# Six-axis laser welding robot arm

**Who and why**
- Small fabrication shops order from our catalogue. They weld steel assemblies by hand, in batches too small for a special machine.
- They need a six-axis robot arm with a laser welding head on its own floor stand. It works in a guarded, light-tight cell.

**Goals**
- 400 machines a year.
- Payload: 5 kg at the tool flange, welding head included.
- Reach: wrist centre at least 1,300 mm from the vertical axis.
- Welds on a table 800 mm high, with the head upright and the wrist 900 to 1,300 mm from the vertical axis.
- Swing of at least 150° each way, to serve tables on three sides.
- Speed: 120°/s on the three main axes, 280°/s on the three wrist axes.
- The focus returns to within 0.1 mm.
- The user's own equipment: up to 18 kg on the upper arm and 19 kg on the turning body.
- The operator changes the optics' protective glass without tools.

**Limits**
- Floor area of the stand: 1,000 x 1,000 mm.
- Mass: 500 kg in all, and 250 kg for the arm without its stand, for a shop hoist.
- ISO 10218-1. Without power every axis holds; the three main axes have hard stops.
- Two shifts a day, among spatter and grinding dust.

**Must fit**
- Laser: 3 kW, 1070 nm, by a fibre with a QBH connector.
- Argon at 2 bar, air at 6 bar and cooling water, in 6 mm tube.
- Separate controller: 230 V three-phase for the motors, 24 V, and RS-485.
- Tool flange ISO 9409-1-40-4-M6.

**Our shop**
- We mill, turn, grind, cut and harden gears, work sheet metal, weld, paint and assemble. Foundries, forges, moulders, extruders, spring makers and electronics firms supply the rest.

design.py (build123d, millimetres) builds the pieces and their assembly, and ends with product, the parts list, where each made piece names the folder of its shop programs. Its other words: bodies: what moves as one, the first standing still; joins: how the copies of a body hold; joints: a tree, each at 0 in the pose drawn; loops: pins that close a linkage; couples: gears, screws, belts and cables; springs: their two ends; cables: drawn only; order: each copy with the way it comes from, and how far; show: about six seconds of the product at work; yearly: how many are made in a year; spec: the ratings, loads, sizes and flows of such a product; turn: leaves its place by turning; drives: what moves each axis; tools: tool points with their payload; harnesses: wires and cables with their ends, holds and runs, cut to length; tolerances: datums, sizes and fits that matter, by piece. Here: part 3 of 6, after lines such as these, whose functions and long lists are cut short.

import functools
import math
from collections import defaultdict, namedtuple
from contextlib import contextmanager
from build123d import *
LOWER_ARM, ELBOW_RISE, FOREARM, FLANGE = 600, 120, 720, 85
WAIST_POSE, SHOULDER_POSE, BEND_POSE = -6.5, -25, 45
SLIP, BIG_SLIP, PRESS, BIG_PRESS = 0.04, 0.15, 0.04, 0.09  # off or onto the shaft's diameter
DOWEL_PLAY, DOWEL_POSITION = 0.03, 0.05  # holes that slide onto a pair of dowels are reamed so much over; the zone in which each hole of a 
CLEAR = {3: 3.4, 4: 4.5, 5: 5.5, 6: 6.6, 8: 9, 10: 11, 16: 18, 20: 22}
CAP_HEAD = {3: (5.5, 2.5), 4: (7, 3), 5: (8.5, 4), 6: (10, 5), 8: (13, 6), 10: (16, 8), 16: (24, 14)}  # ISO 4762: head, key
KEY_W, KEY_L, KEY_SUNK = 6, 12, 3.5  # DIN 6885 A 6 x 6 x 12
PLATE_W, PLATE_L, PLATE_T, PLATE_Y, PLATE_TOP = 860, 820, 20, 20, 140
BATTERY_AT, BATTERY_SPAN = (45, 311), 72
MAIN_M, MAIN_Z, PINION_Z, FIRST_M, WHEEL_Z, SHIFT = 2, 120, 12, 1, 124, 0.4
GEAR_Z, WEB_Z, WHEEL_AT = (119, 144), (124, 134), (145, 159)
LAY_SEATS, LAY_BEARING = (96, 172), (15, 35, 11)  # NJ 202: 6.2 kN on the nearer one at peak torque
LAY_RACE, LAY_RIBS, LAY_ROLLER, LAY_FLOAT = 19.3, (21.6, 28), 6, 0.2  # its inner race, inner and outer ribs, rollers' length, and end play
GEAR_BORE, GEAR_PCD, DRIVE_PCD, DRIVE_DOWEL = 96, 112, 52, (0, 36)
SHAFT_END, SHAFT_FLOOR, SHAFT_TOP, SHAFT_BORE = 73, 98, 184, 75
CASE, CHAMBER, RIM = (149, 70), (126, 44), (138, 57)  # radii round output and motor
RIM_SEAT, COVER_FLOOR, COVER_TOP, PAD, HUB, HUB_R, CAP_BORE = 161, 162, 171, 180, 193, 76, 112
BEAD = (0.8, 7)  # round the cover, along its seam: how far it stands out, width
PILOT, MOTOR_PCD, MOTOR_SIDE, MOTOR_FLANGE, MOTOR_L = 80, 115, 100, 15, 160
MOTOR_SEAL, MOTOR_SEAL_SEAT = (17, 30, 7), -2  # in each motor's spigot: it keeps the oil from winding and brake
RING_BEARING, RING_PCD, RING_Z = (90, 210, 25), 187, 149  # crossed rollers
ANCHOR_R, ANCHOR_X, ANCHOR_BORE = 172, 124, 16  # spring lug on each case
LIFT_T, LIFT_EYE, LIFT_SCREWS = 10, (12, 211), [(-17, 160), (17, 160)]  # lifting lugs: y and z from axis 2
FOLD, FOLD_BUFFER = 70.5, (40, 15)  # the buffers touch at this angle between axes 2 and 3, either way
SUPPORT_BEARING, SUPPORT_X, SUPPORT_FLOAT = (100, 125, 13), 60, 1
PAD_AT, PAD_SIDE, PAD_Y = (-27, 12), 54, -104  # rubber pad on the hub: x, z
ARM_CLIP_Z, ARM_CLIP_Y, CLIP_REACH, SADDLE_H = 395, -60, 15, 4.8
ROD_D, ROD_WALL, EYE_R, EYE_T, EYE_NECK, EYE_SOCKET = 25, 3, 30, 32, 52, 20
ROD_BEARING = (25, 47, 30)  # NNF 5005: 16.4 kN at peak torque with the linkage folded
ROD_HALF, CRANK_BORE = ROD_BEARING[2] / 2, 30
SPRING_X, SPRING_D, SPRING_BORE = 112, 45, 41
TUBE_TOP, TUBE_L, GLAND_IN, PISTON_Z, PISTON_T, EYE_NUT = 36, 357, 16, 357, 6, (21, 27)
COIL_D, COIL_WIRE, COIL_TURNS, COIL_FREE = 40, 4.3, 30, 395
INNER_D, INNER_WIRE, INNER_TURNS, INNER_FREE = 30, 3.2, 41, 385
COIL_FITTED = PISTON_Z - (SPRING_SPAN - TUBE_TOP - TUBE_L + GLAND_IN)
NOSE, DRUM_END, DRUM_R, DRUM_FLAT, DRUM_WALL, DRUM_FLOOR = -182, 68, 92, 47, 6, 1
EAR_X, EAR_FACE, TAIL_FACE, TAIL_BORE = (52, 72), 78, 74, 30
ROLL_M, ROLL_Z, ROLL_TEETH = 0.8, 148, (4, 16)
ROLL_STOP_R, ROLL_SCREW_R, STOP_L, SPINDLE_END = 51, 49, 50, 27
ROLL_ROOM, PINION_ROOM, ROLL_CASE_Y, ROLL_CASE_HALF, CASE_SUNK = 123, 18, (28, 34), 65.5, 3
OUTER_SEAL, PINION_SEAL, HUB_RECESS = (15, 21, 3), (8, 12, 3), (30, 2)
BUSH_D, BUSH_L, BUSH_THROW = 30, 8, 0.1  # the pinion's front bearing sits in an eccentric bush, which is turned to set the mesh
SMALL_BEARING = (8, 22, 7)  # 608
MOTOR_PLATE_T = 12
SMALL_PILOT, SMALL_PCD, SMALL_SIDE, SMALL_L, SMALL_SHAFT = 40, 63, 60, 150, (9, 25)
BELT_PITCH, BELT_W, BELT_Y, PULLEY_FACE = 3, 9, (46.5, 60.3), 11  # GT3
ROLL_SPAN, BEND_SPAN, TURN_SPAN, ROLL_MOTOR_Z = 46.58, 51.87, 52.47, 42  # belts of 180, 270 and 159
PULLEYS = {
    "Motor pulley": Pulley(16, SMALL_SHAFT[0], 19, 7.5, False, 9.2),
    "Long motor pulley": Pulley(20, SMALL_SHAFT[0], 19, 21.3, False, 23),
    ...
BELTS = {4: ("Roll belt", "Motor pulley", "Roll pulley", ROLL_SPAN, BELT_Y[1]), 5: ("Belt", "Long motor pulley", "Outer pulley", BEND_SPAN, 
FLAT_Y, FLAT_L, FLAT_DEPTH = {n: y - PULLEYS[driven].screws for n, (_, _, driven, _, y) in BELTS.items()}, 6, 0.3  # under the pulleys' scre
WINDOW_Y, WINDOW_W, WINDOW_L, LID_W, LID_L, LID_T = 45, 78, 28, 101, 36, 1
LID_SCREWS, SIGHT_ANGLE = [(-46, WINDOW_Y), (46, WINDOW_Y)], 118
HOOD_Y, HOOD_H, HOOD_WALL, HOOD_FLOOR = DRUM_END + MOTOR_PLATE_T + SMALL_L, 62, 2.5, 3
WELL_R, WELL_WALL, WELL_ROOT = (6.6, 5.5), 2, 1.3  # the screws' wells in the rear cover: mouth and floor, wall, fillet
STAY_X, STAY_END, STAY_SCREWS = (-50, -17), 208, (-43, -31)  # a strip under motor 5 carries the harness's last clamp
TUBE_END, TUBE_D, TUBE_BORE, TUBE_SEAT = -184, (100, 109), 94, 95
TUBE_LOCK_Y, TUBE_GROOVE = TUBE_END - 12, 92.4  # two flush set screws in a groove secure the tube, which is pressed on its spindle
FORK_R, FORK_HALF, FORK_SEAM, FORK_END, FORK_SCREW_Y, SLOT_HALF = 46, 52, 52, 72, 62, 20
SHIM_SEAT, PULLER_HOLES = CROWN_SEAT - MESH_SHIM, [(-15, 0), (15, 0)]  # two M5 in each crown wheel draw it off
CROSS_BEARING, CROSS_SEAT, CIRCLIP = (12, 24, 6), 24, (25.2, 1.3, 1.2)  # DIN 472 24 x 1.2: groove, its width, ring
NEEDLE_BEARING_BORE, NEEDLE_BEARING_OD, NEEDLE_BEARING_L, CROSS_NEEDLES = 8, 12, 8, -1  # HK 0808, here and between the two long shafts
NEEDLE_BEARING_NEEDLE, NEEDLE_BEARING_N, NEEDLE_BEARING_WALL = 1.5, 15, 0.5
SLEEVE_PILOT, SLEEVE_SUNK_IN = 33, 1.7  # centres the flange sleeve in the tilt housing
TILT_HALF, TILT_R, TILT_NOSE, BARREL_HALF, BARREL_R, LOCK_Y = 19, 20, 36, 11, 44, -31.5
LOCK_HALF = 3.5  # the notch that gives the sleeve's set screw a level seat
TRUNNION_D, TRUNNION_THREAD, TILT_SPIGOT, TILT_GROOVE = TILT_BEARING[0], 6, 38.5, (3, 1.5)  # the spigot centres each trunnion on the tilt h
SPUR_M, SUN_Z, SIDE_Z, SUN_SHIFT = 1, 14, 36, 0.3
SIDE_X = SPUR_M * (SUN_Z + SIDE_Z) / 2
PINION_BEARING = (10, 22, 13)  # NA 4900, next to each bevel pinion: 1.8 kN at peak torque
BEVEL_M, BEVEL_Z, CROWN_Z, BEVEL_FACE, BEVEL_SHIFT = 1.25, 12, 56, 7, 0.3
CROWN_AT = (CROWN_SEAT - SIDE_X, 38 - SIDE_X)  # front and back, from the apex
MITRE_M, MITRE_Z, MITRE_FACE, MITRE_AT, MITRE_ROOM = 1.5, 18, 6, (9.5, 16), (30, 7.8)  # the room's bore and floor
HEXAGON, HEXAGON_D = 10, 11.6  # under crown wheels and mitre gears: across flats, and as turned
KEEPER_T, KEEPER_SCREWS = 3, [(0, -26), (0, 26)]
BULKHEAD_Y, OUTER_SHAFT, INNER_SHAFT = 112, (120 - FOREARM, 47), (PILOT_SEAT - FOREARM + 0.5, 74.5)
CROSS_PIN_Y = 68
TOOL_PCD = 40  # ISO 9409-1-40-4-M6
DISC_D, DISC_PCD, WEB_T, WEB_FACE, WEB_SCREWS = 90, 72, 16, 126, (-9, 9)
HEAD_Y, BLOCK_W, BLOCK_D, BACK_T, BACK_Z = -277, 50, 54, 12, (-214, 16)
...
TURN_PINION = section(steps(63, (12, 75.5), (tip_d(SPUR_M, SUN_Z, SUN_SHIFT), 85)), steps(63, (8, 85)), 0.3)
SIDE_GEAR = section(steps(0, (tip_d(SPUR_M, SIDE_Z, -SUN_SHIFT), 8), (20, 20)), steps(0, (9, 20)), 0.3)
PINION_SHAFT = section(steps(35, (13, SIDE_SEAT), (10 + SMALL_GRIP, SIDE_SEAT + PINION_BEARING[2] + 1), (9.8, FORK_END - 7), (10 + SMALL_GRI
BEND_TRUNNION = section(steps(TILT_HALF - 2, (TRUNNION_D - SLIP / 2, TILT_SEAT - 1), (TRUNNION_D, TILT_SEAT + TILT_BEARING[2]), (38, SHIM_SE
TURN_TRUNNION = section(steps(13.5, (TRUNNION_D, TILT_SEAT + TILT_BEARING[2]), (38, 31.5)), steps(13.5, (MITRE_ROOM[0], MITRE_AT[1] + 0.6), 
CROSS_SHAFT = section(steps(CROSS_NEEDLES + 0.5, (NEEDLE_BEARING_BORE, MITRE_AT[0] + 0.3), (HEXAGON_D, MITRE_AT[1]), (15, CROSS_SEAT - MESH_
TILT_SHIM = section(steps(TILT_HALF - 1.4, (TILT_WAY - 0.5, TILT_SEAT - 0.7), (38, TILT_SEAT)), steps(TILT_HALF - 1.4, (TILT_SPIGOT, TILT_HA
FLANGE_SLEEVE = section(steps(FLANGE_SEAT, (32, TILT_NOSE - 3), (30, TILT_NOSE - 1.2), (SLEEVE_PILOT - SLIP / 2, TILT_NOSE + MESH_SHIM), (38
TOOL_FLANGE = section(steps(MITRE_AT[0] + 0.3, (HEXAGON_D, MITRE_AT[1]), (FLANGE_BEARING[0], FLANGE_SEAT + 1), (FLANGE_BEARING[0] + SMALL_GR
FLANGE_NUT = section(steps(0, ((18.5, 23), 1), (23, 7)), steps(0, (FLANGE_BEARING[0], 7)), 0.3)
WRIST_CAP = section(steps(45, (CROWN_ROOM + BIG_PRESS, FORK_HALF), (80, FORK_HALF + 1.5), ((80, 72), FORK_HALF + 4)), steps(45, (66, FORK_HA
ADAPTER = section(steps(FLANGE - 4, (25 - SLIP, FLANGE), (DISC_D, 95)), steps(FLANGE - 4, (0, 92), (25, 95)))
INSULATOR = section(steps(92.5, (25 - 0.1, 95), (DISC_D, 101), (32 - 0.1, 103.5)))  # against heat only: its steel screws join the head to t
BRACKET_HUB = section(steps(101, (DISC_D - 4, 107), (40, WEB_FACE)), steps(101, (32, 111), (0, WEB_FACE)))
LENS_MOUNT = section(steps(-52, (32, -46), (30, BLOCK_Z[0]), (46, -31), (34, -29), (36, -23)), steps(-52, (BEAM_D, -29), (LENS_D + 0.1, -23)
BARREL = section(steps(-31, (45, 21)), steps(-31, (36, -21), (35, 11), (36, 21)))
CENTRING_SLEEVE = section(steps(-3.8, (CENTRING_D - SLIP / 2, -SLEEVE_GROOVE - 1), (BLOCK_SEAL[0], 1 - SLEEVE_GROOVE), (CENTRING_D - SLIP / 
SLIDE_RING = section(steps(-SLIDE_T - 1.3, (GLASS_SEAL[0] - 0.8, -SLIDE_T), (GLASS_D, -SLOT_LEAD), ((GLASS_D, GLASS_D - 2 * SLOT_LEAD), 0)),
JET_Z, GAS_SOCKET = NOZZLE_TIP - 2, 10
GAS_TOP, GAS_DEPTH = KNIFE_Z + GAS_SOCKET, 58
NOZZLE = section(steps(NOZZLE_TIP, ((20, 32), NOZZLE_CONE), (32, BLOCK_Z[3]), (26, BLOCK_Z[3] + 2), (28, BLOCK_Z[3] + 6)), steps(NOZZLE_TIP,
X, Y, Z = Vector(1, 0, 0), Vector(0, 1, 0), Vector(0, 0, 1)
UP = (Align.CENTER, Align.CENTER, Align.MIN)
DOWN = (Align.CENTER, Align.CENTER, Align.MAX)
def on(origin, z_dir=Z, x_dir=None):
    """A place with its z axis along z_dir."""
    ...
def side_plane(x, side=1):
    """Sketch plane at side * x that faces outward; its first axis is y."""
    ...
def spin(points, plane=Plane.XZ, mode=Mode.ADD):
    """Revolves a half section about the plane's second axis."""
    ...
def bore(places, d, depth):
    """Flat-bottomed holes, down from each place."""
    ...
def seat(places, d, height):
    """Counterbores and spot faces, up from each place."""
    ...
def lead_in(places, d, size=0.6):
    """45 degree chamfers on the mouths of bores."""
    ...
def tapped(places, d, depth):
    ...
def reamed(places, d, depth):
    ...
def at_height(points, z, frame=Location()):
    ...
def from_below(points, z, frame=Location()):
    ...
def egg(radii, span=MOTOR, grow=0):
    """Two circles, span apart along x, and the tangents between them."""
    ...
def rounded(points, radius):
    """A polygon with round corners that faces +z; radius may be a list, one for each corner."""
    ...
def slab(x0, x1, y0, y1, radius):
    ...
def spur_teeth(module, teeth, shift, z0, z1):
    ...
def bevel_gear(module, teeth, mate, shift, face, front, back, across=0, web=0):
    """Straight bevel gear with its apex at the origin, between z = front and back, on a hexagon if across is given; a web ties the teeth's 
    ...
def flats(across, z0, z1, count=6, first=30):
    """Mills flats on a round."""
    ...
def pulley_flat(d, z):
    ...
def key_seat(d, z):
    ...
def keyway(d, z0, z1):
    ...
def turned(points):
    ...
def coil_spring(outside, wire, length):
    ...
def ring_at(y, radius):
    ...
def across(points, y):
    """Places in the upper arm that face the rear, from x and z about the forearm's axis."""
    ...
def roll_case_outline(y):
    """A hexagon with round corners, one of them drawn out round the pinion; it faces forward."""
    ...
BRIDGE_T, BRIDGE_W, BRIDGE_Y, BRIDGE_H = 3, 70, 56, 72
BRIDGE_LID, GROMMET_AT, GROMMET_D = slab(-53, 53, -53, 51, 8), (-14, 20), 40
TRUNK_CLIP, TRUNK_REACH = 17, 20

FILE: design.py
def make_lifting_lug():
    y, z = LIFT_EYE
    with BuildPart() as lug:
        extrude(rounded([(-29, CASE[0] + BEAD[0] + 1), (29, CASE[0] + BEAD[0] + 1), (y + 27, z + 27), (y - 25, z + 27)], [5, 5, 16, 16]), LIFT_T)
        extrude(slab(y - 14, y + 14, z - 15, z + 15, 8), LIFT_T, mode=Mode.SUBTRACT)
        seat([(0, ANCHOR_R)], 23, LIFT_T)
        seat(LIFT_SCREWS, CLEAR[8], LIFT_T)
    return lug.part


def make_rod_eye():
    with BuildPart() as eye:
        with BuildSketch() as outline:
            Circle(EYE_R)
            with Locations((EYE_NECK / 2, 0)):
                Rectangle(EYE_NECK, EYE_T)
            fillet(outline.vertices().filter_by_position(Axis.X, 10, EYE_R), 14)
        extrude(amount=EYE_T / 2, both=True)
        seat([(0, 0, -EYE_T / 2)], ROD_BEARING[1] - 5, EYE_T)
        seat([(0, 0, -ROD_HALF)], ROD_BORE, EYE_T)
        lead_in([(0, 0, EYE_T / 2)], ROD_BORE)
        bore([on((EYE_NECK, 0, 0), X)], ROD_D + 0.1, EYE_SOCKET)
    return eye.part


ROD_L = LOWER_ARM - 2 * (EYE_NECK - EYE_SOCKET) - 1  # short of the sockets' floors, so that the jig sets the length


def make_rod_tube():
    with BuildPart() as tube:
        Cylinder(ROD_D / 2, ROD_L, align=UP)
        seat([(0, 0)], ROD_D - 2 * ROD_WALL, ROD_L)
    return tube.part


def make_crank_pin():
    with BuildPart() as pin:
        spin(CRANK_PIN)
        tapped(from_below([(0, 0)], 0.3 - ROD_HALF), 8, 15)
    return pin.part


def make_tail_pin():
    with BuildPart() as pin:
        spin(TAIL_PIN)
        tapped([(0, 0, TAIL_FACE - 0.5)], 8, 15)
    return pin.part


def make_tail_sleeve():
    return turned(TAIL_SLEEVE)


def make_end_washer():
    return turned(END_WASHER)


def make_stub_shaft():
    with BuildPart() as shaft:
        spin(STUB_SHAFT)
        flats(17, SPRING_X - 18, SPRING_X - 8, 2, 0)
    return shaft.part


def make_elbow_shim():
    return turned(ELBOW_SHIM)


def make_elbow_cap():
    return turned(ELBOW_CAP)


def make_anchor_pin():
    return turned(ANCHOR_PIN)


# ---------------------------------------------------------------- spring units
def make_spring_tube():
    return turned(SPRING_TUBE)


def make_spring_cap():
    with BuildPart() as cap:
        spin(SPRING_CAP)
        bore([(0, 0, 0)], 12, 60)
    return cap.part


def make_spring_gland():
    with BuildPart() as gland:
        spin(SPRING_GLAND)
        seat(at_height(circle_of(30, 2), -6), 3, 30)  # vents, which also take a pin spanner
    return gland.part


def make_pull_rod():
    with BuildPart() as rod:
        spin(SPRING_ROD)
        tapped(from_below([(0, 0)], EYE_NUT[1]), 12, 31)
        tapped([(0, 0, PISTON_Z)], 8, 16)
    return rod.part


def make_piston():
    return turned(PISTON)


def make_balance_spring():
    return coil_spring(COIL_D, COIL_WIRE, COIL_FITTED)


def make_inner_spring():
    return coil_spring(INNER_D, INNER_WIRE, COIL_FITTED)


# ---------------------------------------------------------------- upper arm
PLATE_BACK = DRUM_END + MOTOR_PLATE_T
SMALL_SCREWS = [p for middle in SMALL_MOTORS for p in circle_of(SMALL_PCD, 4, 45, middle)]
TAIL_CLIP = on((0, DRUM_END + MOTOR_PLATE_T / 2, DRUM_FLAT), -Z) * Rot(0, 0, -12) * Pos(-CLIP_REACH, 0)  # it points past the rod's eye
STAY_HOLES = [(x, DRUM_END + MOTOR_PLATE_T / 2) for x in STAY_SCREWS]
STAY_CLIP, ARM_CLIP, STAY_REACH = on((-37, STAY_END - 8, DRUM_FLAT - BRIDGE_T), -Z), 12, 14
FIBRE_CLIP, FIBRE_REACH = 20, 20
FIBRE_SEAT = Pos(0, DRUM_END + MOTOR_PLATE_T / 2, ELBOW_RISE) * Rot(0, -11, 0) * Pos(0, 0, DRUM_R - 1)


def make_motor_plate():
    with BuildPart() as plate:
        extrude(ring_at(DRUM_END, DRUM_R), MOTOR_PLATE_T)
        split(bisect_by=Plane.XY.offset(DRUM_FLAT))
        seat(across(SMALL_MOTORS, DRUM_END), SMALL_PILOT + 1.5, MOTOR_PLATE_T)  # the motors shift to tighten the belts
        seat(across(SMALL_SCREWS, DRUM_END), 4, MOTOR_PLATE_T)
        seat(across(PLATE_SCREWS, DRUM_END), CLEAR[5], MOTOR_PLATE_T)
        bore(across(PLATE_SCREWS, PLATE_BACK), 10, 5.5)
        reamed([p * Rot(180, 0, 0) for p in across(PLATE_DOWELS, DRUM_END)], 6 + DOWEL_PLAY, 6.5)
        seat(across([(0, 0), ROLL_AT], DRUM_END), SMALL_BORE, SMALL_BEARING[2])
        seat(across([(0, 0), ROLL_AT], DRUM_END), 16, SMALL_BEARING[2] + 1)
        lead_in([p * Rot(180, 0, 0) for p in across([(0, 0), ROLL_AT], DRUM_END)], SMALL_BORE, 0.4)
        seat(across([(0, -ROLL_STOP_R)], DRUM_END), 10, MOTOR_PLATE_T)
        split(bisect_by=Plane(FIBRE_SEAT), keep=Keep.BOTTOM)
        tapped([TAIL_CLIP * Pos(CLIP_REACH, 0), FIBRE_SEAT, *from_below(STAY_HOLES, DRUM_FLAT)], 5, 11)
    return plate.part


def make_harness_stay():
    (left, right), neck = STAY_X, STAY_SCREWS[1] + 6
    with BuildPart() as stay:
        extrude(rounded([(left, DRUM_END), (neck, DRUM_END), (neck, STAY_END - 30), (right, STAY_END - 16), (right, STAY_END), (left, STAY_END)], 3), BRIDGE_T)
        seat([*STAY_HOLES, (STAY_CLIP.position.X + STAY_REACH, STAY_CLIP.position.Y)], CLEAR[5], BRIDGE_T)
    return stay.part


def make_belt_cover():
    with BuildPart() as cover:
        extrude(Pos(0, WINDOW_Y) * slab(-LID_W / 2, LID_W / 2, -LID_L / 2, LID_L / 2, 5), LID_T)
        seat(LID_SCREWS, CLEAR[4], LID_T)
    return cover.part


def hood_outline(inset=0):
    """Round the three motors' ends; x and z about the forearm's axis."""
    x, z = SMALL_MOTORS[2]
    half = SMALL_SIDE / 2 + 2 - inset
    return rounded([(-x - half, z - half), (x + half, z - half), (x + half, z + half), (half, ROLL_MOTOR_Z + half), (-half, ROLL_MOTOR_Z + half), (-x - half, z + half)], 24 - inset)


def well_mouths(body):
    """Where the wells that were cut last meet the cover's end."""
    return body.edges(Select.NEW).filter_by(lambda edge: edge.bounding_box().max.Z < -HOOD_H / 2)


def hood_skin():
    """Its rim lies on z = 0 and it hangs below."""
    with BuildPart() as skin:
        extrude(hood_outline(), HOOD_H, dir=-Z, taper=3)
        fillet(skin.faces().sort_by(Axis.Z)[0].edges(), 16)
        with Locations(*at_height(HOOD_SCREWS, -HOOD_FLOOR)):  # wells for the screws
            Cone(*WELL_R, HOOD_H, align=DOWN, mode=Mode.SUBTRACT)
        fillet(well_mouths(skin), WELL_ROOT + WELL_WALL)
    return skin.part


def make_rear_cover():
    with BuildPart() as room:
        extrude(hood_outline(HOOD_WALL), HOOD_H - HOOD_WALL, dir=-Z, taper=3)
        fillet(room.faces().sort_by(Axis.Z)[0].edges(), 16 - HOOD_WALL)
        with Locations(*HOOD_SCREWS):
            Cone(*(r + WELL_WALL for r in WELL_R), HOOD_H, align=DOWN, mode=Mode.SUBTRACT)
        fillet(well_mouths(room), WELL_ROOT)
    with BuildPart() as hood:
        add(hood_skin())
        add(room.part, mode=Mode.SUBTRACT)
        bore(HOOD_SCREWS, 5.6, HOOD_FLOOR)  # wide, as the motors shift
        extrude(Plane.XZ.offset(40) * rounded([(-11, 1), (-8, -45), (8, -45), (11, 1)], [0, 7, 7, 0]), 30, mode=Mode.SUBTRACT)  # cable notch
    return hood.part


TUBE_LOCKS = [on((0, side * TUBE_GROOVE / 2, TUBE_LOCK_Y), Y * side, Z) for side in (1, -1)]

TUBE_SLOT = Plane((0, TUBE_SEAT / 2 - 1, FORK_SCREW_Y - FOREARM), Z, Y) * slab(FORK_SEAM - FORK_SCREW_Y - 4, 4, -3 - SLIP / 4, 3 + SLIP / 4, 2.6)  # for the wrist's dowel


def make_forearm_tube():
    with BuildPart() as tube:
        spin(FOREARM_TUBE)
        seat(TUBE_LOCKS, 5, 10)
        extrude(TUBE_SLOT, 5, mode=Mode.SUBTRACT)
        seat([on((x, y, FORK_SCREW_Y - FOREARM), (x, y, 0), Z) for x, y in circle_of(80, 4, 45)], CLEAR[5], 20)
    return tube.part


def make_spindle():
    with BuildPart() as spindle:
        spin(SPINDLE)
        key_seat(60, SPINDLE_KEY)
    return spindle.part


def make_roll_gear():
    with BuildPart() as gear:
        spin(ROLL_GEAR)
        keyway(60, 0, ROLL_TEETH[1])
        seat([(ROLL_SCREW_R, 0, 0)], 6, ROLL_TEETH[1])
        spur_teeth(ROLL_M, ROLL_Z, -SHIFT, *ROLL_TEETH)
    return gear.part


def make_roll_pinion():
    with BuildPart() as pinion:
        spin(ROLL_PINION)
        pulley_flat(8, FLAT_Y[4])
        spur_teeth(ROLL_M, PINION_Z, SHIFT, DRUM_FLOOR, ROLL_TEETH[1] + 1)
    return pinion.part


def make_eccentric_bush():
    with BuildPart() as bush:
        spin(BUSH)
        bore([(BUSH_THROW, 0)], SMALL_BORE, SMALL_BEARING[2])
        bore([(BUSH_THROW, 0)], 16, BUSH_L)
        lead_in([(BUSH_THROW, 0)], SMALL_BORE, 0.3)
        bore(circle_of((BUSH_D + SMALL_BEARING[1]) / 2, 2, 90), 2, 3)  # for a pin spanner
    return bush.part


def make_roll_case():
    inside, back = ROLL_CASE_Y
    forward = lambda points, y: [p * Rot(180, 0, 0) for p in across(points, y)]
    with BuildPart() as case:
        extrude(roll_case_outline(back), back - DRUM_FLOOR)
        for at, room, (shaft, outside, width) in (((0, 0), ROLL_ROOM, OUTER_SEAL), (ROLL_AT, PINION_ROOM, PINION_SEAL)):
            bore(across([at], inside), room, inside)
            seat(across([at], inside), outside, width)
            seat(across([at], inside), shaft + 2, back - inside)
            lead_in(forward([at], inside), outside, 0.4)
        bore(across([(0, 0)], back), *HUB_RECESS)  # for the outer pulley's hub
        bore(across([(0, -ROLL_STOP_R)], back), BUFFER_HOLE, back - inside)
        lead_in(across([(0, -ROLL_STOP_R)], back), BUFFER_HOLE, 1)
        bore(across(CASE_DOWELS, back), 6 + DOWEL_PLAY, back)
        bore(across(CASE_SCREWS, back), CLEAR[4], back)
        bore(across(CASE_SCREWS, back), 7.5, CASE_SUNK)
    return case.part


def make_bulkhead():
    return turned(BULKHEAD)


def make_outer_shaft():
    with BuildPart() as shaft:
        spin(section(steps(OUTER_SHAFT[0], (15, SHAFT_LEAD[0][1])) + SHAFT_LEAD[1:], steps(OUTER_SHAFT[0], (10, OUTER_SHAFT[1])), 50))
        pulley_flat(15, FLAT_Y[5])
    return shaft.part


def make_inner_shaft():
    with BuildPart() as shaft:
        spin(section(steps(INNER_SHAFT[0], (8, INNER_SHAFT[1])), edge=50))
        seat([on((-5, 0, CROSS_PIN_Y - FOREARM), X)], 2.5, 10)
        pulley_flat(8, FLAT_Y[6])
    return shaft.part


# ---------------------------------------------------------------- wrist
def make_bend_pinion():
    with BuildPart() as pinion:
        spin(BEND_PINION)
        seat([on((0, 0, 129), Y)], 4, 15)
        spur_teeth(SPUR_M, SUN_Z, SUN_SHIFT, 87, 97)
    return pinion.part


def make_turn_pinion():
    with BuildPart() as pinion:
        spin(TURN_PINION)
        seat([on((-7, 0, CROSS_PIN_Y), X)], 2.5, 14)
        spur_teeth(SPUR_M, SUN_Z, SUN_SHIFT, 75.5, 85)
    return pinion.part


def make_side_gear():
    with BuildPart() as gear:
        spin(SIDE_GEAR)
        seat([on((0, 0, 14), X)], 4, 11)
        spur_teeth(SPUR_M, SIDE_Z, -SUN_SHIFT, 0, 8)
    return gear.part


def make_bearing_keeper():
    with BuildPart() as keeper:
        Cylinder(42, KEEPER_T, align=UP)
        seat([(-SIDE_X, 0), (0, 0), (SIDE_X, 0)], 18, KEEPER_T)
        seat(KEEPER_SCREWS, CLEAR[4], KEEPER_T)
    return keeper.part


# the bevel gears come from a gear maker, case-hardened and lapped in pairs
def make_bevel_pinion():
    with BuildPart() as pinion:
        add(bevel_gear(BEVEL_M, BEVEL_Z, CROWN_Z, BEVEL_SHIFT, BEVEL_FACE, 27.7, 35.5))
        spin(PINION_SHAFT)
        flats(8, 78, 97, 1, 0)
    return pinion.part


def make_crown_wheel():
    with BuildPart() as wheel:
        add(bevel_gear(BEVEL_M, CROWN_Z, BEVEL_Z, -BEVEL_SHIFT, BEVEL_FACE, *CROWN_AT, HEXAGON))
        seat(PULLER_HOLES, 5, CROWN_AT[1])
    return wheel.part


def make_mitre_gear():
    return bevel_gear(MITRE_M, MITRE_Z, MITRE_Z, 0, MITRE_FACE, *MITRE_AT, HEXAGON, web=1)


def tilt_side():
    with BuildSketch(Plane.YZ) as outline:
        Circle(TILT_R)
        with Locations((-TILT_NOSE / 2, 0)):
            Rectangle(TILT_NOSE, 2 * TILT_R)
    return outline.sketch.face()


def tilt_barrel():
    with BuildSketch(Plane.YZ) as outline:
        Circle(BARREL_R)
        with Locations((-TILT_NOSE - 10, 0)):
            Rectangle(20, 2 * BARREL_R, mode=Mode.SUBTRACT)
    return outline.sketch.face()


LOCK_NOTCH = Pos(0, 0, TILT_R) * slab(-LOCK_HALF, LOCK_HALF, -TILT_NOSE - 18, LOCK_Y + LOCK_HALF, LOCK_HALF - 0.1)


def make_tilt_housing():
    with BuildPart() as housing:
        extrude(tilt_side(), TILT_HALF, both=True)
        extrude(tilt_barrel(), BARREL_HALF, both=True)
        nose, turn_side, bend_side = on((0, -TILT_NOSE, 0), -Y), on((TILT_HALF, 0, 0), X), Location(side_plane(TILT_HALF, -1))
        bore([nose], SLEEVE_PILOT, SLEEVE_SUNK_IN)
        bore([nose], 32, 14.5)
        bore([nose], 31, 16.5)
        bore([nose], MITRE_ROOM[0], TILT_NOSE - MITRE_ROOM[1])
        bore([turn_side], TRUNNION_D, TRUNNION_THREAD)
        bore([turn_side], TRUNNION_D - 1, TRUNNION_THREAD + 2)
        bore([turn_side], MITRE_ROOM[0], TILT_HALF - MITRE_ROOM[1])
        bore([turn_side], NEEDLE_BORE, TILT_HALF - CROSS_NEEDLES)
        lead_in([on((MITRE_ROOM[1], 0, 0), X)], NEEDLE_BORE, 0.4)
        bore([bend_side], TRUNNION_D, 2)
        with Locations(turn_side, bend_side):
            add(turned(plain_ring(TILT_SPIGOT - SLIP / 2, TILT_SPIGOT - SLIP / 2 + 2 * TILT_GROOVE[0], -TILT_GROOVE[1], 0, 50)), mode=Mode.SUBTRACT)
        tapped(at_height(TRUNNION_SCREWS, -2, bend_side), 5, 10)
        reamed(at_height(TRUNNION_DOWELS, -2, bend_side), 5, 6.5)
        bore([(0, LOCK_Y, TILT_R)], 4, 6)
        extrude(LOCK_NOTCH, BARREL_R, mode=Mode.SUBTRACT)
    return housing.part


def make_bend_trunnion():
    with BuildPart() as trunnion:
        spin(BEND_TRUNNION)
        flats(HEXAGON + PRESS / 2, SHIM_SEAT, 38)
        seat(at_height(TRUNNION_SCREWS, 0), CLEAR[5], 32)
        seat(at_height(TRUNNION_SCREWS, 25), 9, 7)
        reamed(from_below(TRUNNION_DOWELS, TILT_HALF - 2), 5, 6)
        tapped([(0, 0, 37.7)], 4, 9)
    return trunnion.part


def make_turn_trunnion():
    with BuildPart() as trunnion:
        spin(TURN_TRUNNION)
        bore(at_height(circle_of(31, 2), 31.5), 3, 3)  # for a pin spanner
    return trunnion.part


def make_cross_shaft():
    with BuildPart() as shaft:
        spin(CROSS_SHAFT)
        flats(HEXAGON + PRESS / 2, *MITRE_AT)
        flats(HEXAGON + PRESS / 2, 31.8, 38)
        tapped([(0, 0, 37.7)], 4, 9)
    return shaft.part


def make_tilt_shim():
    return turned(TILT_SHIM)


def make_flange_nut():
    with BuildPart() as ring:
        spin(FLANGE_NUT)
        flats(19, 4, 7, 2, 0)
    return ring.part


def make_flange_sleeve():
    return turned(FLANGE_SLEEVE)


TOOL_SCREWS, TOOL_DOWEL = circle_of(TOOL_PCD, 4, 45), polar(TOOL_PCD / 2, 90)


def make_tool_flange():
    with BuildPart() as flange:
        spin(TOOL_FLANGE)
        flats(HEXAGON + PRESS / 2, *MITRE_AT, 6, 30 + 180 / MITRE_Z)
        bore(at_height([*TOOL_SCREWS, TOOL_DOWEL], FLANGE), 6, 9)  # four M6 and a 6 H7, ISO 9409-1-40-4-M6
    return flange.part


def make_wrist_cap():
    return turned(WRIST_CAP)


# ---------------------------------------------------------------- bracket and head
DISC_SCREWS = circle_of(DISC_PCD, 4, 45)


def make_adapter_disc():
    with BuildPart() as disc:
        spin(ADAPTER)
        seat(at_height(TOOL_SCREWS, FLANGE), CLEAR[6], 10)
        seat(at_height(TOOL_SCREWS, FLANGE + 3.5), 11, 10)
        seat(at_height([TOOL_DOWEL], FLANGE), 6, 10)
        seat(at_height(DISC_SCREWS, FLANGE), 5, 10)
    return disc.part


def make_insulating_disc():
    with BuildPart() as disc:
        spin(INSULATOR)
        seat(at_height(DISC_SCREWS, FLANGE), CLEAR[5], 20)
    return disc.part


def make_bracket_hub():
    with BuildPart() as hub:
        spin(BRACKET_HUB)
        seat(at_height(DISC_SCREWS, FLANGE), CLEAR[5], 30)
        seat([(0, y, 111) for y in WEB_SCREWS], CLEAR[6], 20)
    return hub.part


TOOL = Rot(BEND_POSE, 0, 0) * on((0, 0, 0), -Y)  # z along axis 6, from the wrist centre
BACK_Y = HEAD_Y + BLOCK_D / 2 + BACK_T
SLOPE = WEB_FACE / math.sin(math.radians(BEND_POSE))
WEB = [(BACK_Y, WEB_Z_RANGE[0]), (WEB_REAR, WEB_Z_RANGE[0]), (WEB_REAR, -SLOPE - WEB_REAR), (-SLOPE - WEB_Z_RANGE[1], WEB_Z_RANGE[1]), (BACK_Y, WEB_Z_RANGE[1])]


def make_bracket_web():
    with BuildPart() as web:
        extrude(Plane.YZ * rounded(WEB, 0), WEB_T / 2, both=True)
        tapped([TOOL * on((0, y, WEB_FACE), -Z) for y in WEB_SCREWS], 6, 17)
        tapped([on((0, BACK_Y, z), -Y) for z in BACK_SCREWS], 6, 17)
        bore([on((WEB_T / 2, y, z), X) for y, z in WEB_HOLES], CLEAR[5], WEB_T)
    return web.part


HEAD_SCREWS = [[(side * BLOCK_SCREW_X, z) for z in heights for side in (1, -1)] for heights in BLOCK_SCREWS]


def make_back_plate():
    with BuildPart() as plate:
        extrude(slab(-BLOCK_W / 2 - 3, BLOCK_W / 2 + 3, *BACK_Z, 3), -BACK_T)
        bore([p for block in HEAD_SCREWS for p in block], 4, BACK_T)
        bore([(0, z) for z in BACK_SCREWS], CLEAR[6], BACK_T)
        bore([(0, z) for z in BACK_SCREWS], 11, 6.5)
    return plate.part


def screw_notch(x, z):
    return Plane.XZ.offset(BLOCK_D / 2) * Pos(x + math.copysign(5, x), z) * slab(-9, 9, -4, 4, 3.5)


def head_block(number):
    """One block of the head, with the beam's bore, seats for the centring sleeves, and notched screw holes in its front corners."""
    top, bottom = BLOCK_Z[number : number + 2]
    extrude(Plane.XY.offset(bottom) * slab(-BLOCK_W / 2, BLOCK_W / 2, -BLOCK_D / 2, BLOCK_D / 2, 0), top - bottom)
    bore([(0, 0, top)], BLOCK_BORES[number], top - bottom)
    joints = [on((0, 0, z), side) for z, side in ((top, Z), (bottom, -Z)) if z in BLOCK_Z[1:3]]
    bore(joints, CENTRING_D, CENTRING_SUNK)
    lead_in(joints, CENTRING_D, 0.4)
    for x, z in HEAD_SCREWS[number]:
        extrude(screw_notch(x, z), -NOTCH, mode=Mode.SUBTRACT)
    seat([on((x, -BLOCK_D / 2, z), Y) for x, z in HEAD_SCREWS[number]], CLEAR[4], BLOCK_D)


def make_upper_block():
    with BuildPart() as block:
        head_block(0)
        bore([(0, 0, BLOCK_Z[0])], 32, 10)
        bore([(0, 0, BLOCK_Z[0])], 31, 12)
        tapped(SPARE_PLACES[0], 6, 9.5)
    return block.part


PORT = on((BLOCK_W / 2, 0, PORT_Z), X)
SPARE_PLACES = [[on((BLOCK_W / 2, SPARE_Y, z), X) for z in block] for block in SPARE_SCREWS]
CELL_LOCK = on((19, BLOCK_D / 2, PORT_Z), Y)  # set screw on the mirror's cell
PORT_SCREWS = [(x * PORT_PITCH / 2, y * PORT_PITCH / 2) for x in (1, -1) for y in (1, -1)]


def make_mirror_block():
    with BuildPart() as block:
        head_block(1)
        bore([PORT], CELL_D, 42)
        lead_in([PORT], CELL_D)
        bore([CELL_LOCK], 4, 13)
        tapped(at_height(PORT_SCREWS, 0, PORT), 3, 8)
    return block.part


def make_port_cover():
    with BuildPart() as cover:
        extrude(slab(-PORT_SIDE / 2, PORT_SIDE / 2, -PORT_SIDE / 2, PORT_SIDE / 2, 3), 4)
        extrude(Plane.XY.offset(4) * slab(-13, 13, -13, 13, 5), -1.5, mode=Mode.SUBTRACT)
        seat(PORT_SCREWS, CLEAR[3], 4)
    return cover.part


DRAWER_SLOT = Plane.XZ.offset(BLOCK_D / 2) * Pos(0, DRAWER_Z) * slab(-22, 22, -DRAWER_H / 2, DRAWER_H / 2, 6.3)


def make_focus_block():
    with BuildPart() as block:
        head_block(2)
        seat([(0, 0, LENS_Z)], LENS_D + 0.1, 12)
        seat([(0, 0, LENS_Z + 4)], 32, 8)
        seat([(0, 0, LENS_Z + 2.2)], 31, 8)
        seat([(0, 0, BLOCK_Z[3])], 28, 6.5)
        seat([(0, 0, BLOCK_Z[3])], 27, 9)
        seat([(0, 0, BLOCK_Z[3])], BEAM_D - 2, DRAWER_Z - BLOCK_Z[3])
        extrude(DRAWER_SLOT, -DRAWER_DEPTH, mode=Mode.SUBTRACT)
        chamfer(block.edges(Select.LAST).group_by(Axis.Y)[0], SLOT_LEAD)
        with Locations((0, 0, SLOT_ROOF)):  # a flat countersink, for the slide ring to pass
            Cone(ROOF_SINK / 2, 0, ROOF_SINK / 2 * math.tan(math.radians(20)), align=UP, mode=Mode.SUBTRACT)
        tapped([on((x, -BLOCK_D / 2, z), -Y) for x, z in DRAWER_SCREWS], 3, 8)
        tapped(from_below(KNIFE_SCREWS, BLOCK_Z[3]), 4, 10)
        tapped(SPARE_PLACES[2], 6, 9.5)
    return block.part


def make_glass_drawer():
    """z runs forward from the block's face, y is up."""
    with BuildPart() as drawer:
        extrude(slab(-24, 24, DRAWER_Z - 9, DRAWER_Z + 17, 4), 10)
        extrude(Pos(0, DRAWER_Z) * slab(-16, 16, 0.1 - DRAWER_H / 2, DRAWER_H / 2 - 0.1, 0), 1 - DRAWER_DEPTH)
        beam = on((0, GLASS_Z, -BLOCK_D / 2), Y)
        seat([beam], GLASS_D + 0.1, DRAWER_H)
        bore([beam], BEAM_D - 2, DRAWER_H)
        seat(DRAWER_SCREWS, CLEAR[3], 10)
    return drawer.part


KNIFE_FORK = 17  # half the room for the nozzle
KNIFE_RIGHT = GAS_AT[0] + GAS_D
AIR_PORT = on((-BLOCK_W / 2, 28, JET_Z), -X, Z)
GAS_LOCK = on((KNIFE_RIGHT, GAS_AT[1], KNIFE_Z + GAS_SOCKET / 2), X)
GAS_OUTLET = on((0, 0, GAS_TIP + 8), (-GAS_AT[0], -GAS_AT[1], FOCUS_Z - GAS_TIP - 8), (GAS_AT[1], -GAS_AT[0], 0))  # aimed at the focus
GAS_PORT = on((GAS_AT[0], KNIFE_Y[1], BLOCK_Z[3] - 8), Y, Z)


def make_air_knife():
    with BuildPart() as knife:
        (front, rear), half, right = KNIFE_Y, BLOCK_W / 2, KNIFE_RIGHT
        fork = [(-half, front), (-KNIFE_FORK, front), (-KNIFE_FORK, KNIFE_FORK), (KNIFE_FORK, KNIFE_FORK), (KNIFE_FORK, front), (half, front), (right, KNIFE_FORK + 4), (right, rear), (-half, rear)]
        extrude(Plane.XY.offset(KNIFE_Z) * rounded(fork, [3, 3, 10, 10, 3, 3, 3, 2, 3]), BLOCK_Z[3] - KNIFE_Z)
        seat(at_height(KNIFE_SCREWS, KNIFE_Z), CLEAR[4], 40)
        seat(at_height([GAS_AT], KNIFE_Z), GAS_D + 0.1, GAS_SOCKET)
        bore([GAS_LOCK], 4, GAS_D)
        seat(at_height([GAS_AT], KNIFE_Z), 4, 27)
        bore([GAS_PORT], 4.2, 10)  # gas inlet M5
        bore([GAS_PORT], 5, 6)
        bore([AIR_PORT], 4.2, 34)  # air inlet M5, its gallery and the row of jets across the beam
        bore([AIR_PORT], 5, 5.3)
        jets = [on((x, KNIFE_FORK, JET_Z), Y) for x in JETS]
        seat(jets, JET_D, AIR_PORT.position.Y - KNIFE_FORK)
        seat(jets, *JET_MOUTH)
    return knife.part


def make_slide_ring():
    return turned(SLIDE_RING)


def make_lens_mount():
    return turned(LENS_MOUNT)


def make_collimator_barrel():
    return turned(BARREL)


def make_centring_sleeve():
    return turned(CENTRING_SLEEVE)


def make_nozzle():
    return turned(NOZZLE)


def make_gas_tube():
    with BuildPart() as tube:
        with Locations((0, 0, GAS_TIP)):
            Cylinder(GAS_D / 2, GAS_TOP - GAS_TIP, align=UP)
        bore([(0, 0, GAS_TOP)], GAS_BORE, GAS_DEPTH)
        seat([GAS_OUTLET], GAS_MOUTH, GAS_D)
    return tube.part


# ---------------------------------------------------------------- standard parts and bought units
def hexagon(across_flats, z, height, mode=Mode.ADD):
    extrude(Plane.XY.offset(z) * rounded(circle_of(across_flats / math.cos(math.pi / 6), 6), 0), height, mode=mode)


@functools.cache
def cap_screw(d, length):
    head, key = CAP_HEAD[d]
    with BuildPart() as screw:
        tip = min(0.6, 0.12 * d)
        spin([(0, -length), (d / 2 - tip, -length), (d / 2, tip - length), (d / 2, 0), (head / 2, 0), (head / 2, 0.9 * d), (head / 2 - 0.09 * d, d), (0, d)])
        hexagon(key, 0.45 * d, d, Mode.SUBTRACT)
    return screw.part


def button_screw():
    with BuildPart() as screw:
        spin([(0, -10), (1.9, -10), (2.5, -9.4), (2.5, 0), (4.75, 0), (4.75, 0.4), (4.3, 1.1), (3.2, 2.1), (1.9, 2.75), (0, 2.75)])
        hexagon(3, 1.1, 3, Mode.SUBTRACT)
    return screw.part


def set_screw(d, length):
    with BuildPart() as screw:
        spin([(0, -length), (0.38 * d, -length), (d / 2, 0.12 * d - length), (d / 2, 0), (0, 0)])
        hexagon(d / 2, -d / 2, d, Mode.SUBTRACT)
    return screw.part


def nut(d, across_flats, height):
    with BuildPart() as piece:
        hexagon(across_flats, 0, height)
        spin([(d / 2, 0), (across_flats / 2, 0), (across_flats * 0.58, height / 10), (across_flats * 0.58, height * 0.9), (across_flats / 2, height), (d / 2, height)], mode=Mode.INTERSECT)
    return piece.part


def locking_nut(d, across_flats, height, over_all):
    with BuildPart() as piece:
        add(nut(d, across_flats, height))
        spin([(d / 2, height), (0.47 * across_flats, height), (0.4 * across_flats, over_all), (d / 2, over_all)])
    return piece.part


def washer(hole, outside, thickness):
    return turned(plain_ring(hole, outside, 0, thickness, 50))


def dowel(d, length):
    return turned(section(steps(0, (d, length)), edge=d / 10))


def make_spring_pin():
    with BuildPart() as pin:
        spin(plain_ring(1.7, 2.7, 0, 12, 0.25))
        Box(2, 0.7, 12, align=(Align.MIN, Align.CENTER, Align.MIN), mode=Mode.SUBTRACT)
    return pin.part


def lock_nut(d, outside, nose, height):
    with BuildPart() as piece:
        spin(section(steps(0, ((nose, outside), height / 4), (outside, height)), steps(0, (d, height)), 0.2))
        with PolarLocations(outside / 2, 4):
            Box(outside / 12, outside / 9, 2 * height, mode=Mode.SUBTRACT)
    return piece.part


def make_key():
    with BuildPart() as key:
        with BuildSketch():
            SlotOverall(KEY_L, KEY_W)
        extrude(amount=KEY_W)
    return key.part


def bearing_ring(size, outer):  # balls, rollers and seals are drawn as one with the outer ring; ball bearings are sealed
    hole, outside, width = size
    split_d = hole + 0.32 * (outside - hole)
    return turned(plain_ring(split_d + 0.1, outside, 0, width) if outer else plain_ring(hole, split_d, 0, width))


def make_needle_bearing_cup():
    with BuildPart() as cup:
        Cylinder(NEEDLE_BEARING_OD / 2, NEEDLE_BEARING_L)
        fillet(cup.edges().filter_by(GeomType.CIRCLE), 0.8 * NEEDLE_BEARING_WALL)  # drawn and rolled over
        Cylinder(NEEDLE_BEARING_OD / 2 - NEEDLE_BEARING_WALL, NEEDLE_BEARING_L - 2 * NEEDLE_BEARING_WALL, mode=Mode.SUBTRACT)
        Cylinder(NEEDLE_BEARING_BORE / 2 + 0.2 * NEEDLE_BEARING_NEEDLE, NEEDLE_BEARING_L, mode=Mode.SUBTRACT)  # the lips keep the cage in
    return Pos(0, 0, NEEDLE_BEARING_L / 2) * cup.part


def make_needle_bearing_needles():
    middle, room = (NEEDLE_BEARING_BORE + NEEDLE_BEARING_NEEDLE) / 2, NEEDLE_BEARING_L - 2 * NEEDLE_BEARING_WALL
    with BuildPart() as needles:
        Cylinder(middle + 0.25 * NEEDLE_BEARING_NEEDLE, room - 0.2)  # the cage
        Cylinder(middle - 0.2 * NEEDLE_BEARING_NEEDLE, room, mode=Mode.SUBTRACT)
        with PolarLocations(middle, NEEDLE_BEARING_N):
            Cylinder(NEEDLE_BEARING_NEEDLE / 2 - 0.01, room - 0.4 * NEEDLE_BEARING_NEEDLE - 0.6)
    return Pos(0, 0, NEEDLE_BEARING_L / 2) * needles.part


def needle_ring(outer):  # the needles are drawn as one with the outer ring
    hole, outside, width = PINION_BEARING
    return turned(plain_ring(14.05, outside, 0, width) if outer else plain_ring(hole, 14, 0, width))


def make_circlip():
    groove, _, thickness = CIRCLIP
    eyes = [(side * 4.6, -9.1) for side in (1, -1)]
    with BuildPart() as ring:
        with BuildSketch():
            Circle(groove / 2)
            with Locations((0, -0.5)):
                Circle(groove / 2 - 2.1, mode=Mode.SUBTRACT)
            with Locations(*eyes):
                Circle(2)
                Circle(1, mode=Mode.SUBTRACT)
            Rectangle(5, groove, align=(Align.CENTER, Align.MAX), mode=Mode.SUBTRACT)
        extrude(amount=thickness)
    return ring.part


def support_ring(outer):
    """Its balls, drawn as a ridge in the inner ring's groove, locate the floating outer ring."""
    hole, outside, width = SUPPORT_BEARING
    with BuildPart() as ring:
        add(bearing_ring(SUPPORT_BEARING, outer))
        with Locations((0, 0, width / 2)):
            Torus((hole + outside) / 4, 3.5 if outer else 3.55, mode=Mode.ADD if outer else Mode.SUBTRACT)
    return ring.part


def rod_ring(outer):
    """Its rollers, drawn as one with the outer ring, run between the inner ring's ribs."""
    hole, outside, width = ROD_BEARING
    track = steps(0, *((d + 0.1 * outer, z) for d, z in ((34.5, 3 + 0.05 * outer), (31.5, width - 3 - 0.05 * outer), (34.5, width))))
    return turned(section(steps(0, (outside, width)), track, 0.3) if outer else section(track, steps(0, (hole, width)), 0.3))


def lay_ring(outer):
    """NJ 202. The rollers stay in the outer ring; the inner ring slides into them up to its one rib."""
    hole, outside, width = LAY_BEARING
    near, far = (width - LAY_ROLLER) / 2, (width + LAY_ROLLER) / 2
    if outer:
        return turned(section(steps(0, (outside, width)), steps(0, (LAY_RIBS[1], near), (LAY_RACE + SLIP, far), (LAY_RIBS[1], width)), 0.3))
    return turned(section(steps(0, ((LAY_RACE - 1.2, LAY_RACE), 2), (LAY_RACE, far + LAY_FLOAT), (LAY_RIBS[0], width)), steps(0, (hole, width)), 0.3))


def taper_ring(size, outer):
    """The cup's back lies on z = 0; the cone is drawn with its rollers as one."""
    hole, outside, width = size
    small, large = hole + 0.6 * (outside - hole), hole + 0.88 * (outside - hole)
    if outer:
        return turned(section(steps(0, (outside, 0.78 * width)), steps(0, ((small, large), 0.78 * width))))
    rib = hole + 0.36 * (outside - hole)
    return turned(section(steps(0, (rib, 0.078 * width), ((small + 0.1 * (large - small) - 0.1, large - 0.1), 0.78 * width), (rib + 2, width)), steps(0, (hole, width))))


def roller_ring(outer):
    hole, outside, width = RING_BEARING
    track, half, middle = 73.75, 7, width / 2
    with BuildPart() as ring:
        if outer:
            spin([(track + 0.25, 0), (outside / 2, 0), (outside / 2, width), (track + 0.25, width), (track + 0.25, middle + half), (track + 0.25 + half, middle), (track + 0.25, middle - half)])
            seat(circle_of(RING_PCD, 12), 9, width)
            bore(at_height(circle_of(RING_PCD, 12), width), 14, 8.6)
        else:
            spin([(hole / 2, 0), (track - 0.25, 0), (track - 0.25, middle - half), (track + 0.15, middle - half), (track + 0.15 + half, middle), (track + 0.15, middle + half), (track - 0.25, middle + half), (track - 0.25, width), (hole / 2, width)])
            seat(circle_of(GEAR_PCD, 12), 8, width)
    return ring.part


def shaft_seal(size):
    shaft, outside, width = size
    shape = [(0.93, 0), (1, 0.1), (1, 0.9), (0.93, 1), (0.74, 1), (0.74, 0.28), (0.3, 0.28), (0.36, 0.85), (0.23, 0.95), (0, 0.72), (0.2, 0.28), (0.22, 0)]
    return turned([(shaft / 2 + a * (outside - shaft) / 2, b * width) for a, b in shape])


def make_shaft_plug():
    return turned(section(steps(-7, (SHAFT_BORE + 0.3, 0)), steps(-7, (SHAFT_BORE - 4, -2), (0, 0))))


def o_ring(hole, cord):
    with BuildPart() as ring:
        Torus((hole + cord) / 2, cord / 2)
    return ring.part

def rod_end(ball):
    """The bore lies along z, the stud along -x."""
    with BuildPart() as piece:
        if ball:
            Sphere(11.1)
            Box(30, 30, 16, mode=Mode.INTERSECT)
            Cylinder(6, 16, mode=Mode.SUBTRACT)
        else:
            Cylinder(16, 12.4)
            with Locations(on((-13, 0, 0), -X)):
                Cylinder(6, 41, align=UP)
            Sphere(11.15, mode=Mode.SUBTRACT)
    return piece.part


MAIN_BOX = (62, 122)  # the sockets lie under the connection box: x, z
MAIN_SOCKETS = [(MAIN_BOX[0], y, MAIN_BOX[1]) for y in (-14, 14)]  # power and brake; resolver
SMALL_SOCKETS = [(0, y, SMALL_L + 2) for y in (11, -11)]


def make_main_motor():
    """The flange lies on z = 0 and the shaft points to -z; stator and end shields are one."""
    half = MOTOR_SIDE / 2
    with BuildPart() as motor:
        extrude(slab(-half, half, -half, half, 9), MOTOR_FLANGE)
        spin(section(steps(-9, (PILOT - SLIP, -6.5), (76, -3), (PILOT - SLIP, 0), (97, MAIN_BOX[1]), (MOTOR_SIDE, MOTOR_L - 5), (88, MOTOR_L)), edge=0.8))
        extrude(Plane.XY.offset(MAIN_BOX[1]) * slab(20, MAIN_BOX[0] + 13, -28, 28, 10), MOTOR_L - MAIN_BOX[1] - 6)  # connection box
        extrude(slab(-3, 3, -half - 1.5, half + 1.5, 2), MAIN_BOX[1])  # ribs
        with Locations(*at_height(circle_of(74, 4, 45), MOTOR_L)):  # screws of the end cover
            Cylinder(3.8, 2, align=UP)
        spin(section(steps(-9, (17.1, 14), (52, 92), (80, 124), (17.1, 130), (52, 152)), edge=50), mode=Mode.SUBTRACT)
        seat(circle_of(MOTOR_PCD, 4, 45), CLEAR[8], MOTOR_FLANGE)
        bore([(0, 0, MOTOR_SEAL_SEAT)], *MOTOR_SEAL[1:])
    return motor.part


def make_main_rotor():
    with BuildPart() as rotor:
        spin(section(steps(WHEEL_AT[0] - 1 - PAD, (tip_d(FIRST_M, PINION_Z, SHIFT), -14), (17, 14.1), (50, 91), (17, 150)), edge=0.3))
        spur_teeth(FIRST_M, PINION_Z, SHIFT, WHEEL_AT[0] - 1 - PAD, -18)
    return rotor.part


def make_wrist_motor():
    half = SMALL_SIDE / 2
    with BuildPart() as motor:
        extrude(slab(-half, half, -half, half, 4), SMALL_L)
        seat(at_height(circle_of(SMALL_PCD + 6, 4, 45), 7), 17, SMALL_L)
        with Locations((0, 0, -3)):
            Cylinder(SMALL_PILOT / 2, 3, align=UP)
        with Locations(*SMALL_SOCKETS):
            Cylinder(8, 2, align=DOWN)
        with BuildSketch(*(Plane.XY.offset(z) for z in (16, 81, 114))):  # seams between shields, stator and brake
            Rectangle(SMALL_SIDE, SMALL_SIDE)
            Rectangle(SMALL_SIDE - 2, SMALL_SIDE - 2, mode=Mode.SUBTRACT)
        extrude(amount=1.5, mode=Mode.SUBTRACT)
        spin(section(steps(-3, (SMALL_SHAFT[0] + 0.1, 10), (28, 80), (46, 112), (8.1, 116), (37, 136)), edge=50), mode=Mode.SUBTRACT)
        seat(circle_of(SMALL_PCD, 4, 45), CLEAR[5], 7)
        bore([(x, 0, SMALL_L) for x in (-16, 16)], 4, 9)
    return motor.part


def make_wrist_rotor():
    d, length = SMALL_SHAFT
    with BuildPart() as rotor:
        spin(section(steps(-length, (d, 10.1), (26, 79), (8, 134)), edge=0.3))
        flats(d - 2 * FLAT_DEPTH, -length, -5, 1, 0)
    return rotor.part


def pulley_screws(name):
    return [on((0, 0, PULLEYS[name].screws), side) for side in (X, Y)]


def pulley(name):
    """The belt's middle is z = 0 and the hub is above. The motors' pulleys have no flanges, so that they slide into their belts."""
    teeth, hole, hub, hub_l, flanged, _ = PULLEYS[name]
    radius, half = teeth * BELT_PITCH / (2 * math.pi) - 0.38, PULLEY_FACE / 2
    groove = Solid.extrude(Pos(radius, 0, -half) * rounded([(0.3, -1.2), (0.3, 1.2), (-1.2, 0.7), (-1.2, -0.7)], 0), Z * PULLEY_FACE)
    with BuildPart() as wheel:
        Cylinder(radius, PULLEY_FACE)
        with PolarLocations(0, teeth):
            add(groove, mode=Mode.SUBTRACT)
        if hub_l:
            with Locations((0, 0, half)):
                Cylinder(hub / 2, hub_l, align=UP)
        if flanged:
            with Locations((0, 0, half + 0.5), (0, 0, -half - 0.5)):
                Cylinder(radius + 2, 1)
        Cylinder(hole / 2, 60, mode=Mode.SUBTRACT)
        seat(pulley_screws(name), 4, hub)
    return wheel.part


def timing_belt(number):  # drawn to the land between its teeth
    _, driver, driven, span, _ = BELTS[number]
    radii = [PULLEYS[name].teeth * BELT_PITCH / (2 * math.pi) for name in (driven, driver)]
    with BuildPart() as belt:
        extrude(egg(radii, span, 0.8), BELT_W / 2, both=True)
        extrude(egg(radii, span, -0.38), BELT_W / 2, both=True, mode=Mode.SUBTRACT)
    return belt.part


def p_clip(d, reach):
    """The bundle runs along y, d / 2 + 1.5 above the face; the screw is at x = reach."""
    with BuildPart() as clip:
        with BuildSketch(Plane.XZ):
            with Locations((0, d / 2 + 1.5)):
                Circle(d / 2 + 1.5)
            Rectangle(reach + 6, 2, align=(Align.MIN, Align.MIN))
            with Locations((0, d / 2 + 1.5)):
                Circle(d / 2, mode=Mode.SUBTRACT)
        extrude(amount=6, both=True)
        seat([(reach, 0)], 5.3, 2)
    return clip.part


def make_waist_grommet():
    """It is slit, so that it goes round the harness once the plugs are through."""
    return turned(section(steps(-2.5, ((GROMMET_D - 1, GROMMET_D + 3), 0), (GROMMET_D, BRIDGE_T), (GROMMET_D + 8, BRIDGE_T + 2), ((GROMMET_D + 8, TRUNK_CLIP + 4), BRIDGE_T + 7)), steps(-2.5, ((GROMMET_D - 7, TRUNK_CLIP), BRIDGE_T + 4), (TRUNK_CLIP, BRIDGE_T + 7)), 0.3))


def make_tie_saddle():
    """It is screwed down first; the harness is laid along y and tied to it."""
    with BuildPart() as saddle:
        extrude(slab(-6, CLIP_REACH + 6, -6, 6, 2), 2)
        Box(6, 9, SADDLE_H, align=UP)
        with Locations((0, 0, 2)):
            Box(6, 4.5, 1.6, align=UP, mode=Mode.SUBTRACT)
        seat([(CLIP_REACH, 0)], 5.3, 2)
    return saddle.part


def make_screw_plug():
    with BuildPart() as plug:
        spin(section(steps(-9, (12, 0), (20, 5))))
        hexagon(6, -2, 8, Mode.SUBTRACT)
    return plug.part


def hole_plug(hole, head, depth):
    return turned(section(steps(-depth, (hole + 0.5, 0), ((head, head - 3), 1.5)), steps(-depth, (hole - 2.5, 0), (0, 1.5))))


def make_stop_pad():
    with BuildPart() as pad:
        extrude(slab(-PAD_SIDE / 2, PAD_SIDE / 2, -PAD_SIDE / 2, PAD_SIDE / 2, 5), 9, taper=10)
        seat([(0, 0)], CLEAR[6], 9)
        seat([(0, 0, 4)], 14, 9)
    return pad.part


def make_elbow_buffer():
    return turned(section(steps(-10, (8, 0), FOLD_BUFFER), edge=0.8))


def make_foot_body():
    with BuildPart() as body:
        revolve(Plane.XZ * rounded([(0, 14), (98, 14), (97, 46), (76, 54), (62, 64), (60, 88), (10, 92), (10, 60), (0, 60)], [0, 0, 12, 10, 8, 8, 0, 0, 0]))
    return body.part


def make_foot_pad():
    return turned(section(steps(0, (200, 14)), edge=3))


def make_foot_stud():
    with BuildPart() as stud:
        spin(section(steps(60, (20, PLATE_TOP + 20), (15, PLATE_TOP + 30))))
        flats(12, PLATE_TOP + 20, PLATE_TOP + 30, 4, 0)
    return stud.part


def panel_unit(d, front, back):
    """A socket or button with its collar outside the panel (z > 0) and its thread inside."""
    return turned(section(steps(-back, (d - 3, -10), (d, 0), (d + 6, 3), (d - 3, front)), steps(-back, (0, front / 2), (d - 8, front)), 0.3))


def make_battery():
    with BuildPart() as pack:
        extrude(slab(-28, 28, -24, 24, 4), 17)
        extrude(slab(-BATTERY_SPAN / 2 - 5, BATTERY_SPAN / 2 + 5, -6, 6, 3), 2)
        seat(circle_of(BATTERY_SPAN, 2), CLEAR[3], 2)
    return pack.part


def sag(focal, d):
    """How far the face of a plano-convex silica lens falls away at this diameter."""
    radius = 0.45 * focal
    return radius - math.sqrt(radius**2 - d**2 / 4)


def lens(focal):
    apex = (0, 3 + sag(focal, LENS_D))
    with BuildPart() as piece:
        with BuildSketch(Plane.XZ):
            with BuildLine():
                Polyline(apex, (0, 0), (LENS_D / 2, 0), (LENS_D / 2, 3))
                TangentArc(apex, (LENS_D / 2, 3), tangent=(1, 0))
            make_face()
        revolve()
    return piece.part


def make_lens_ring():
    with BuildPart() as ring:
        spin(section(steps(0, (LENS_D - 0.2, 1.3), (32, 4.5)), steps(0, (27, 4.5)), 50))
        with Locations((0, 0, 4.5)):
            Box(32, 1.5, 1, align=DOWN, mode=Mode.SUBTRACT)
    return ring.part


ELBOW_MOUTH = on((21, 0, 13), X)
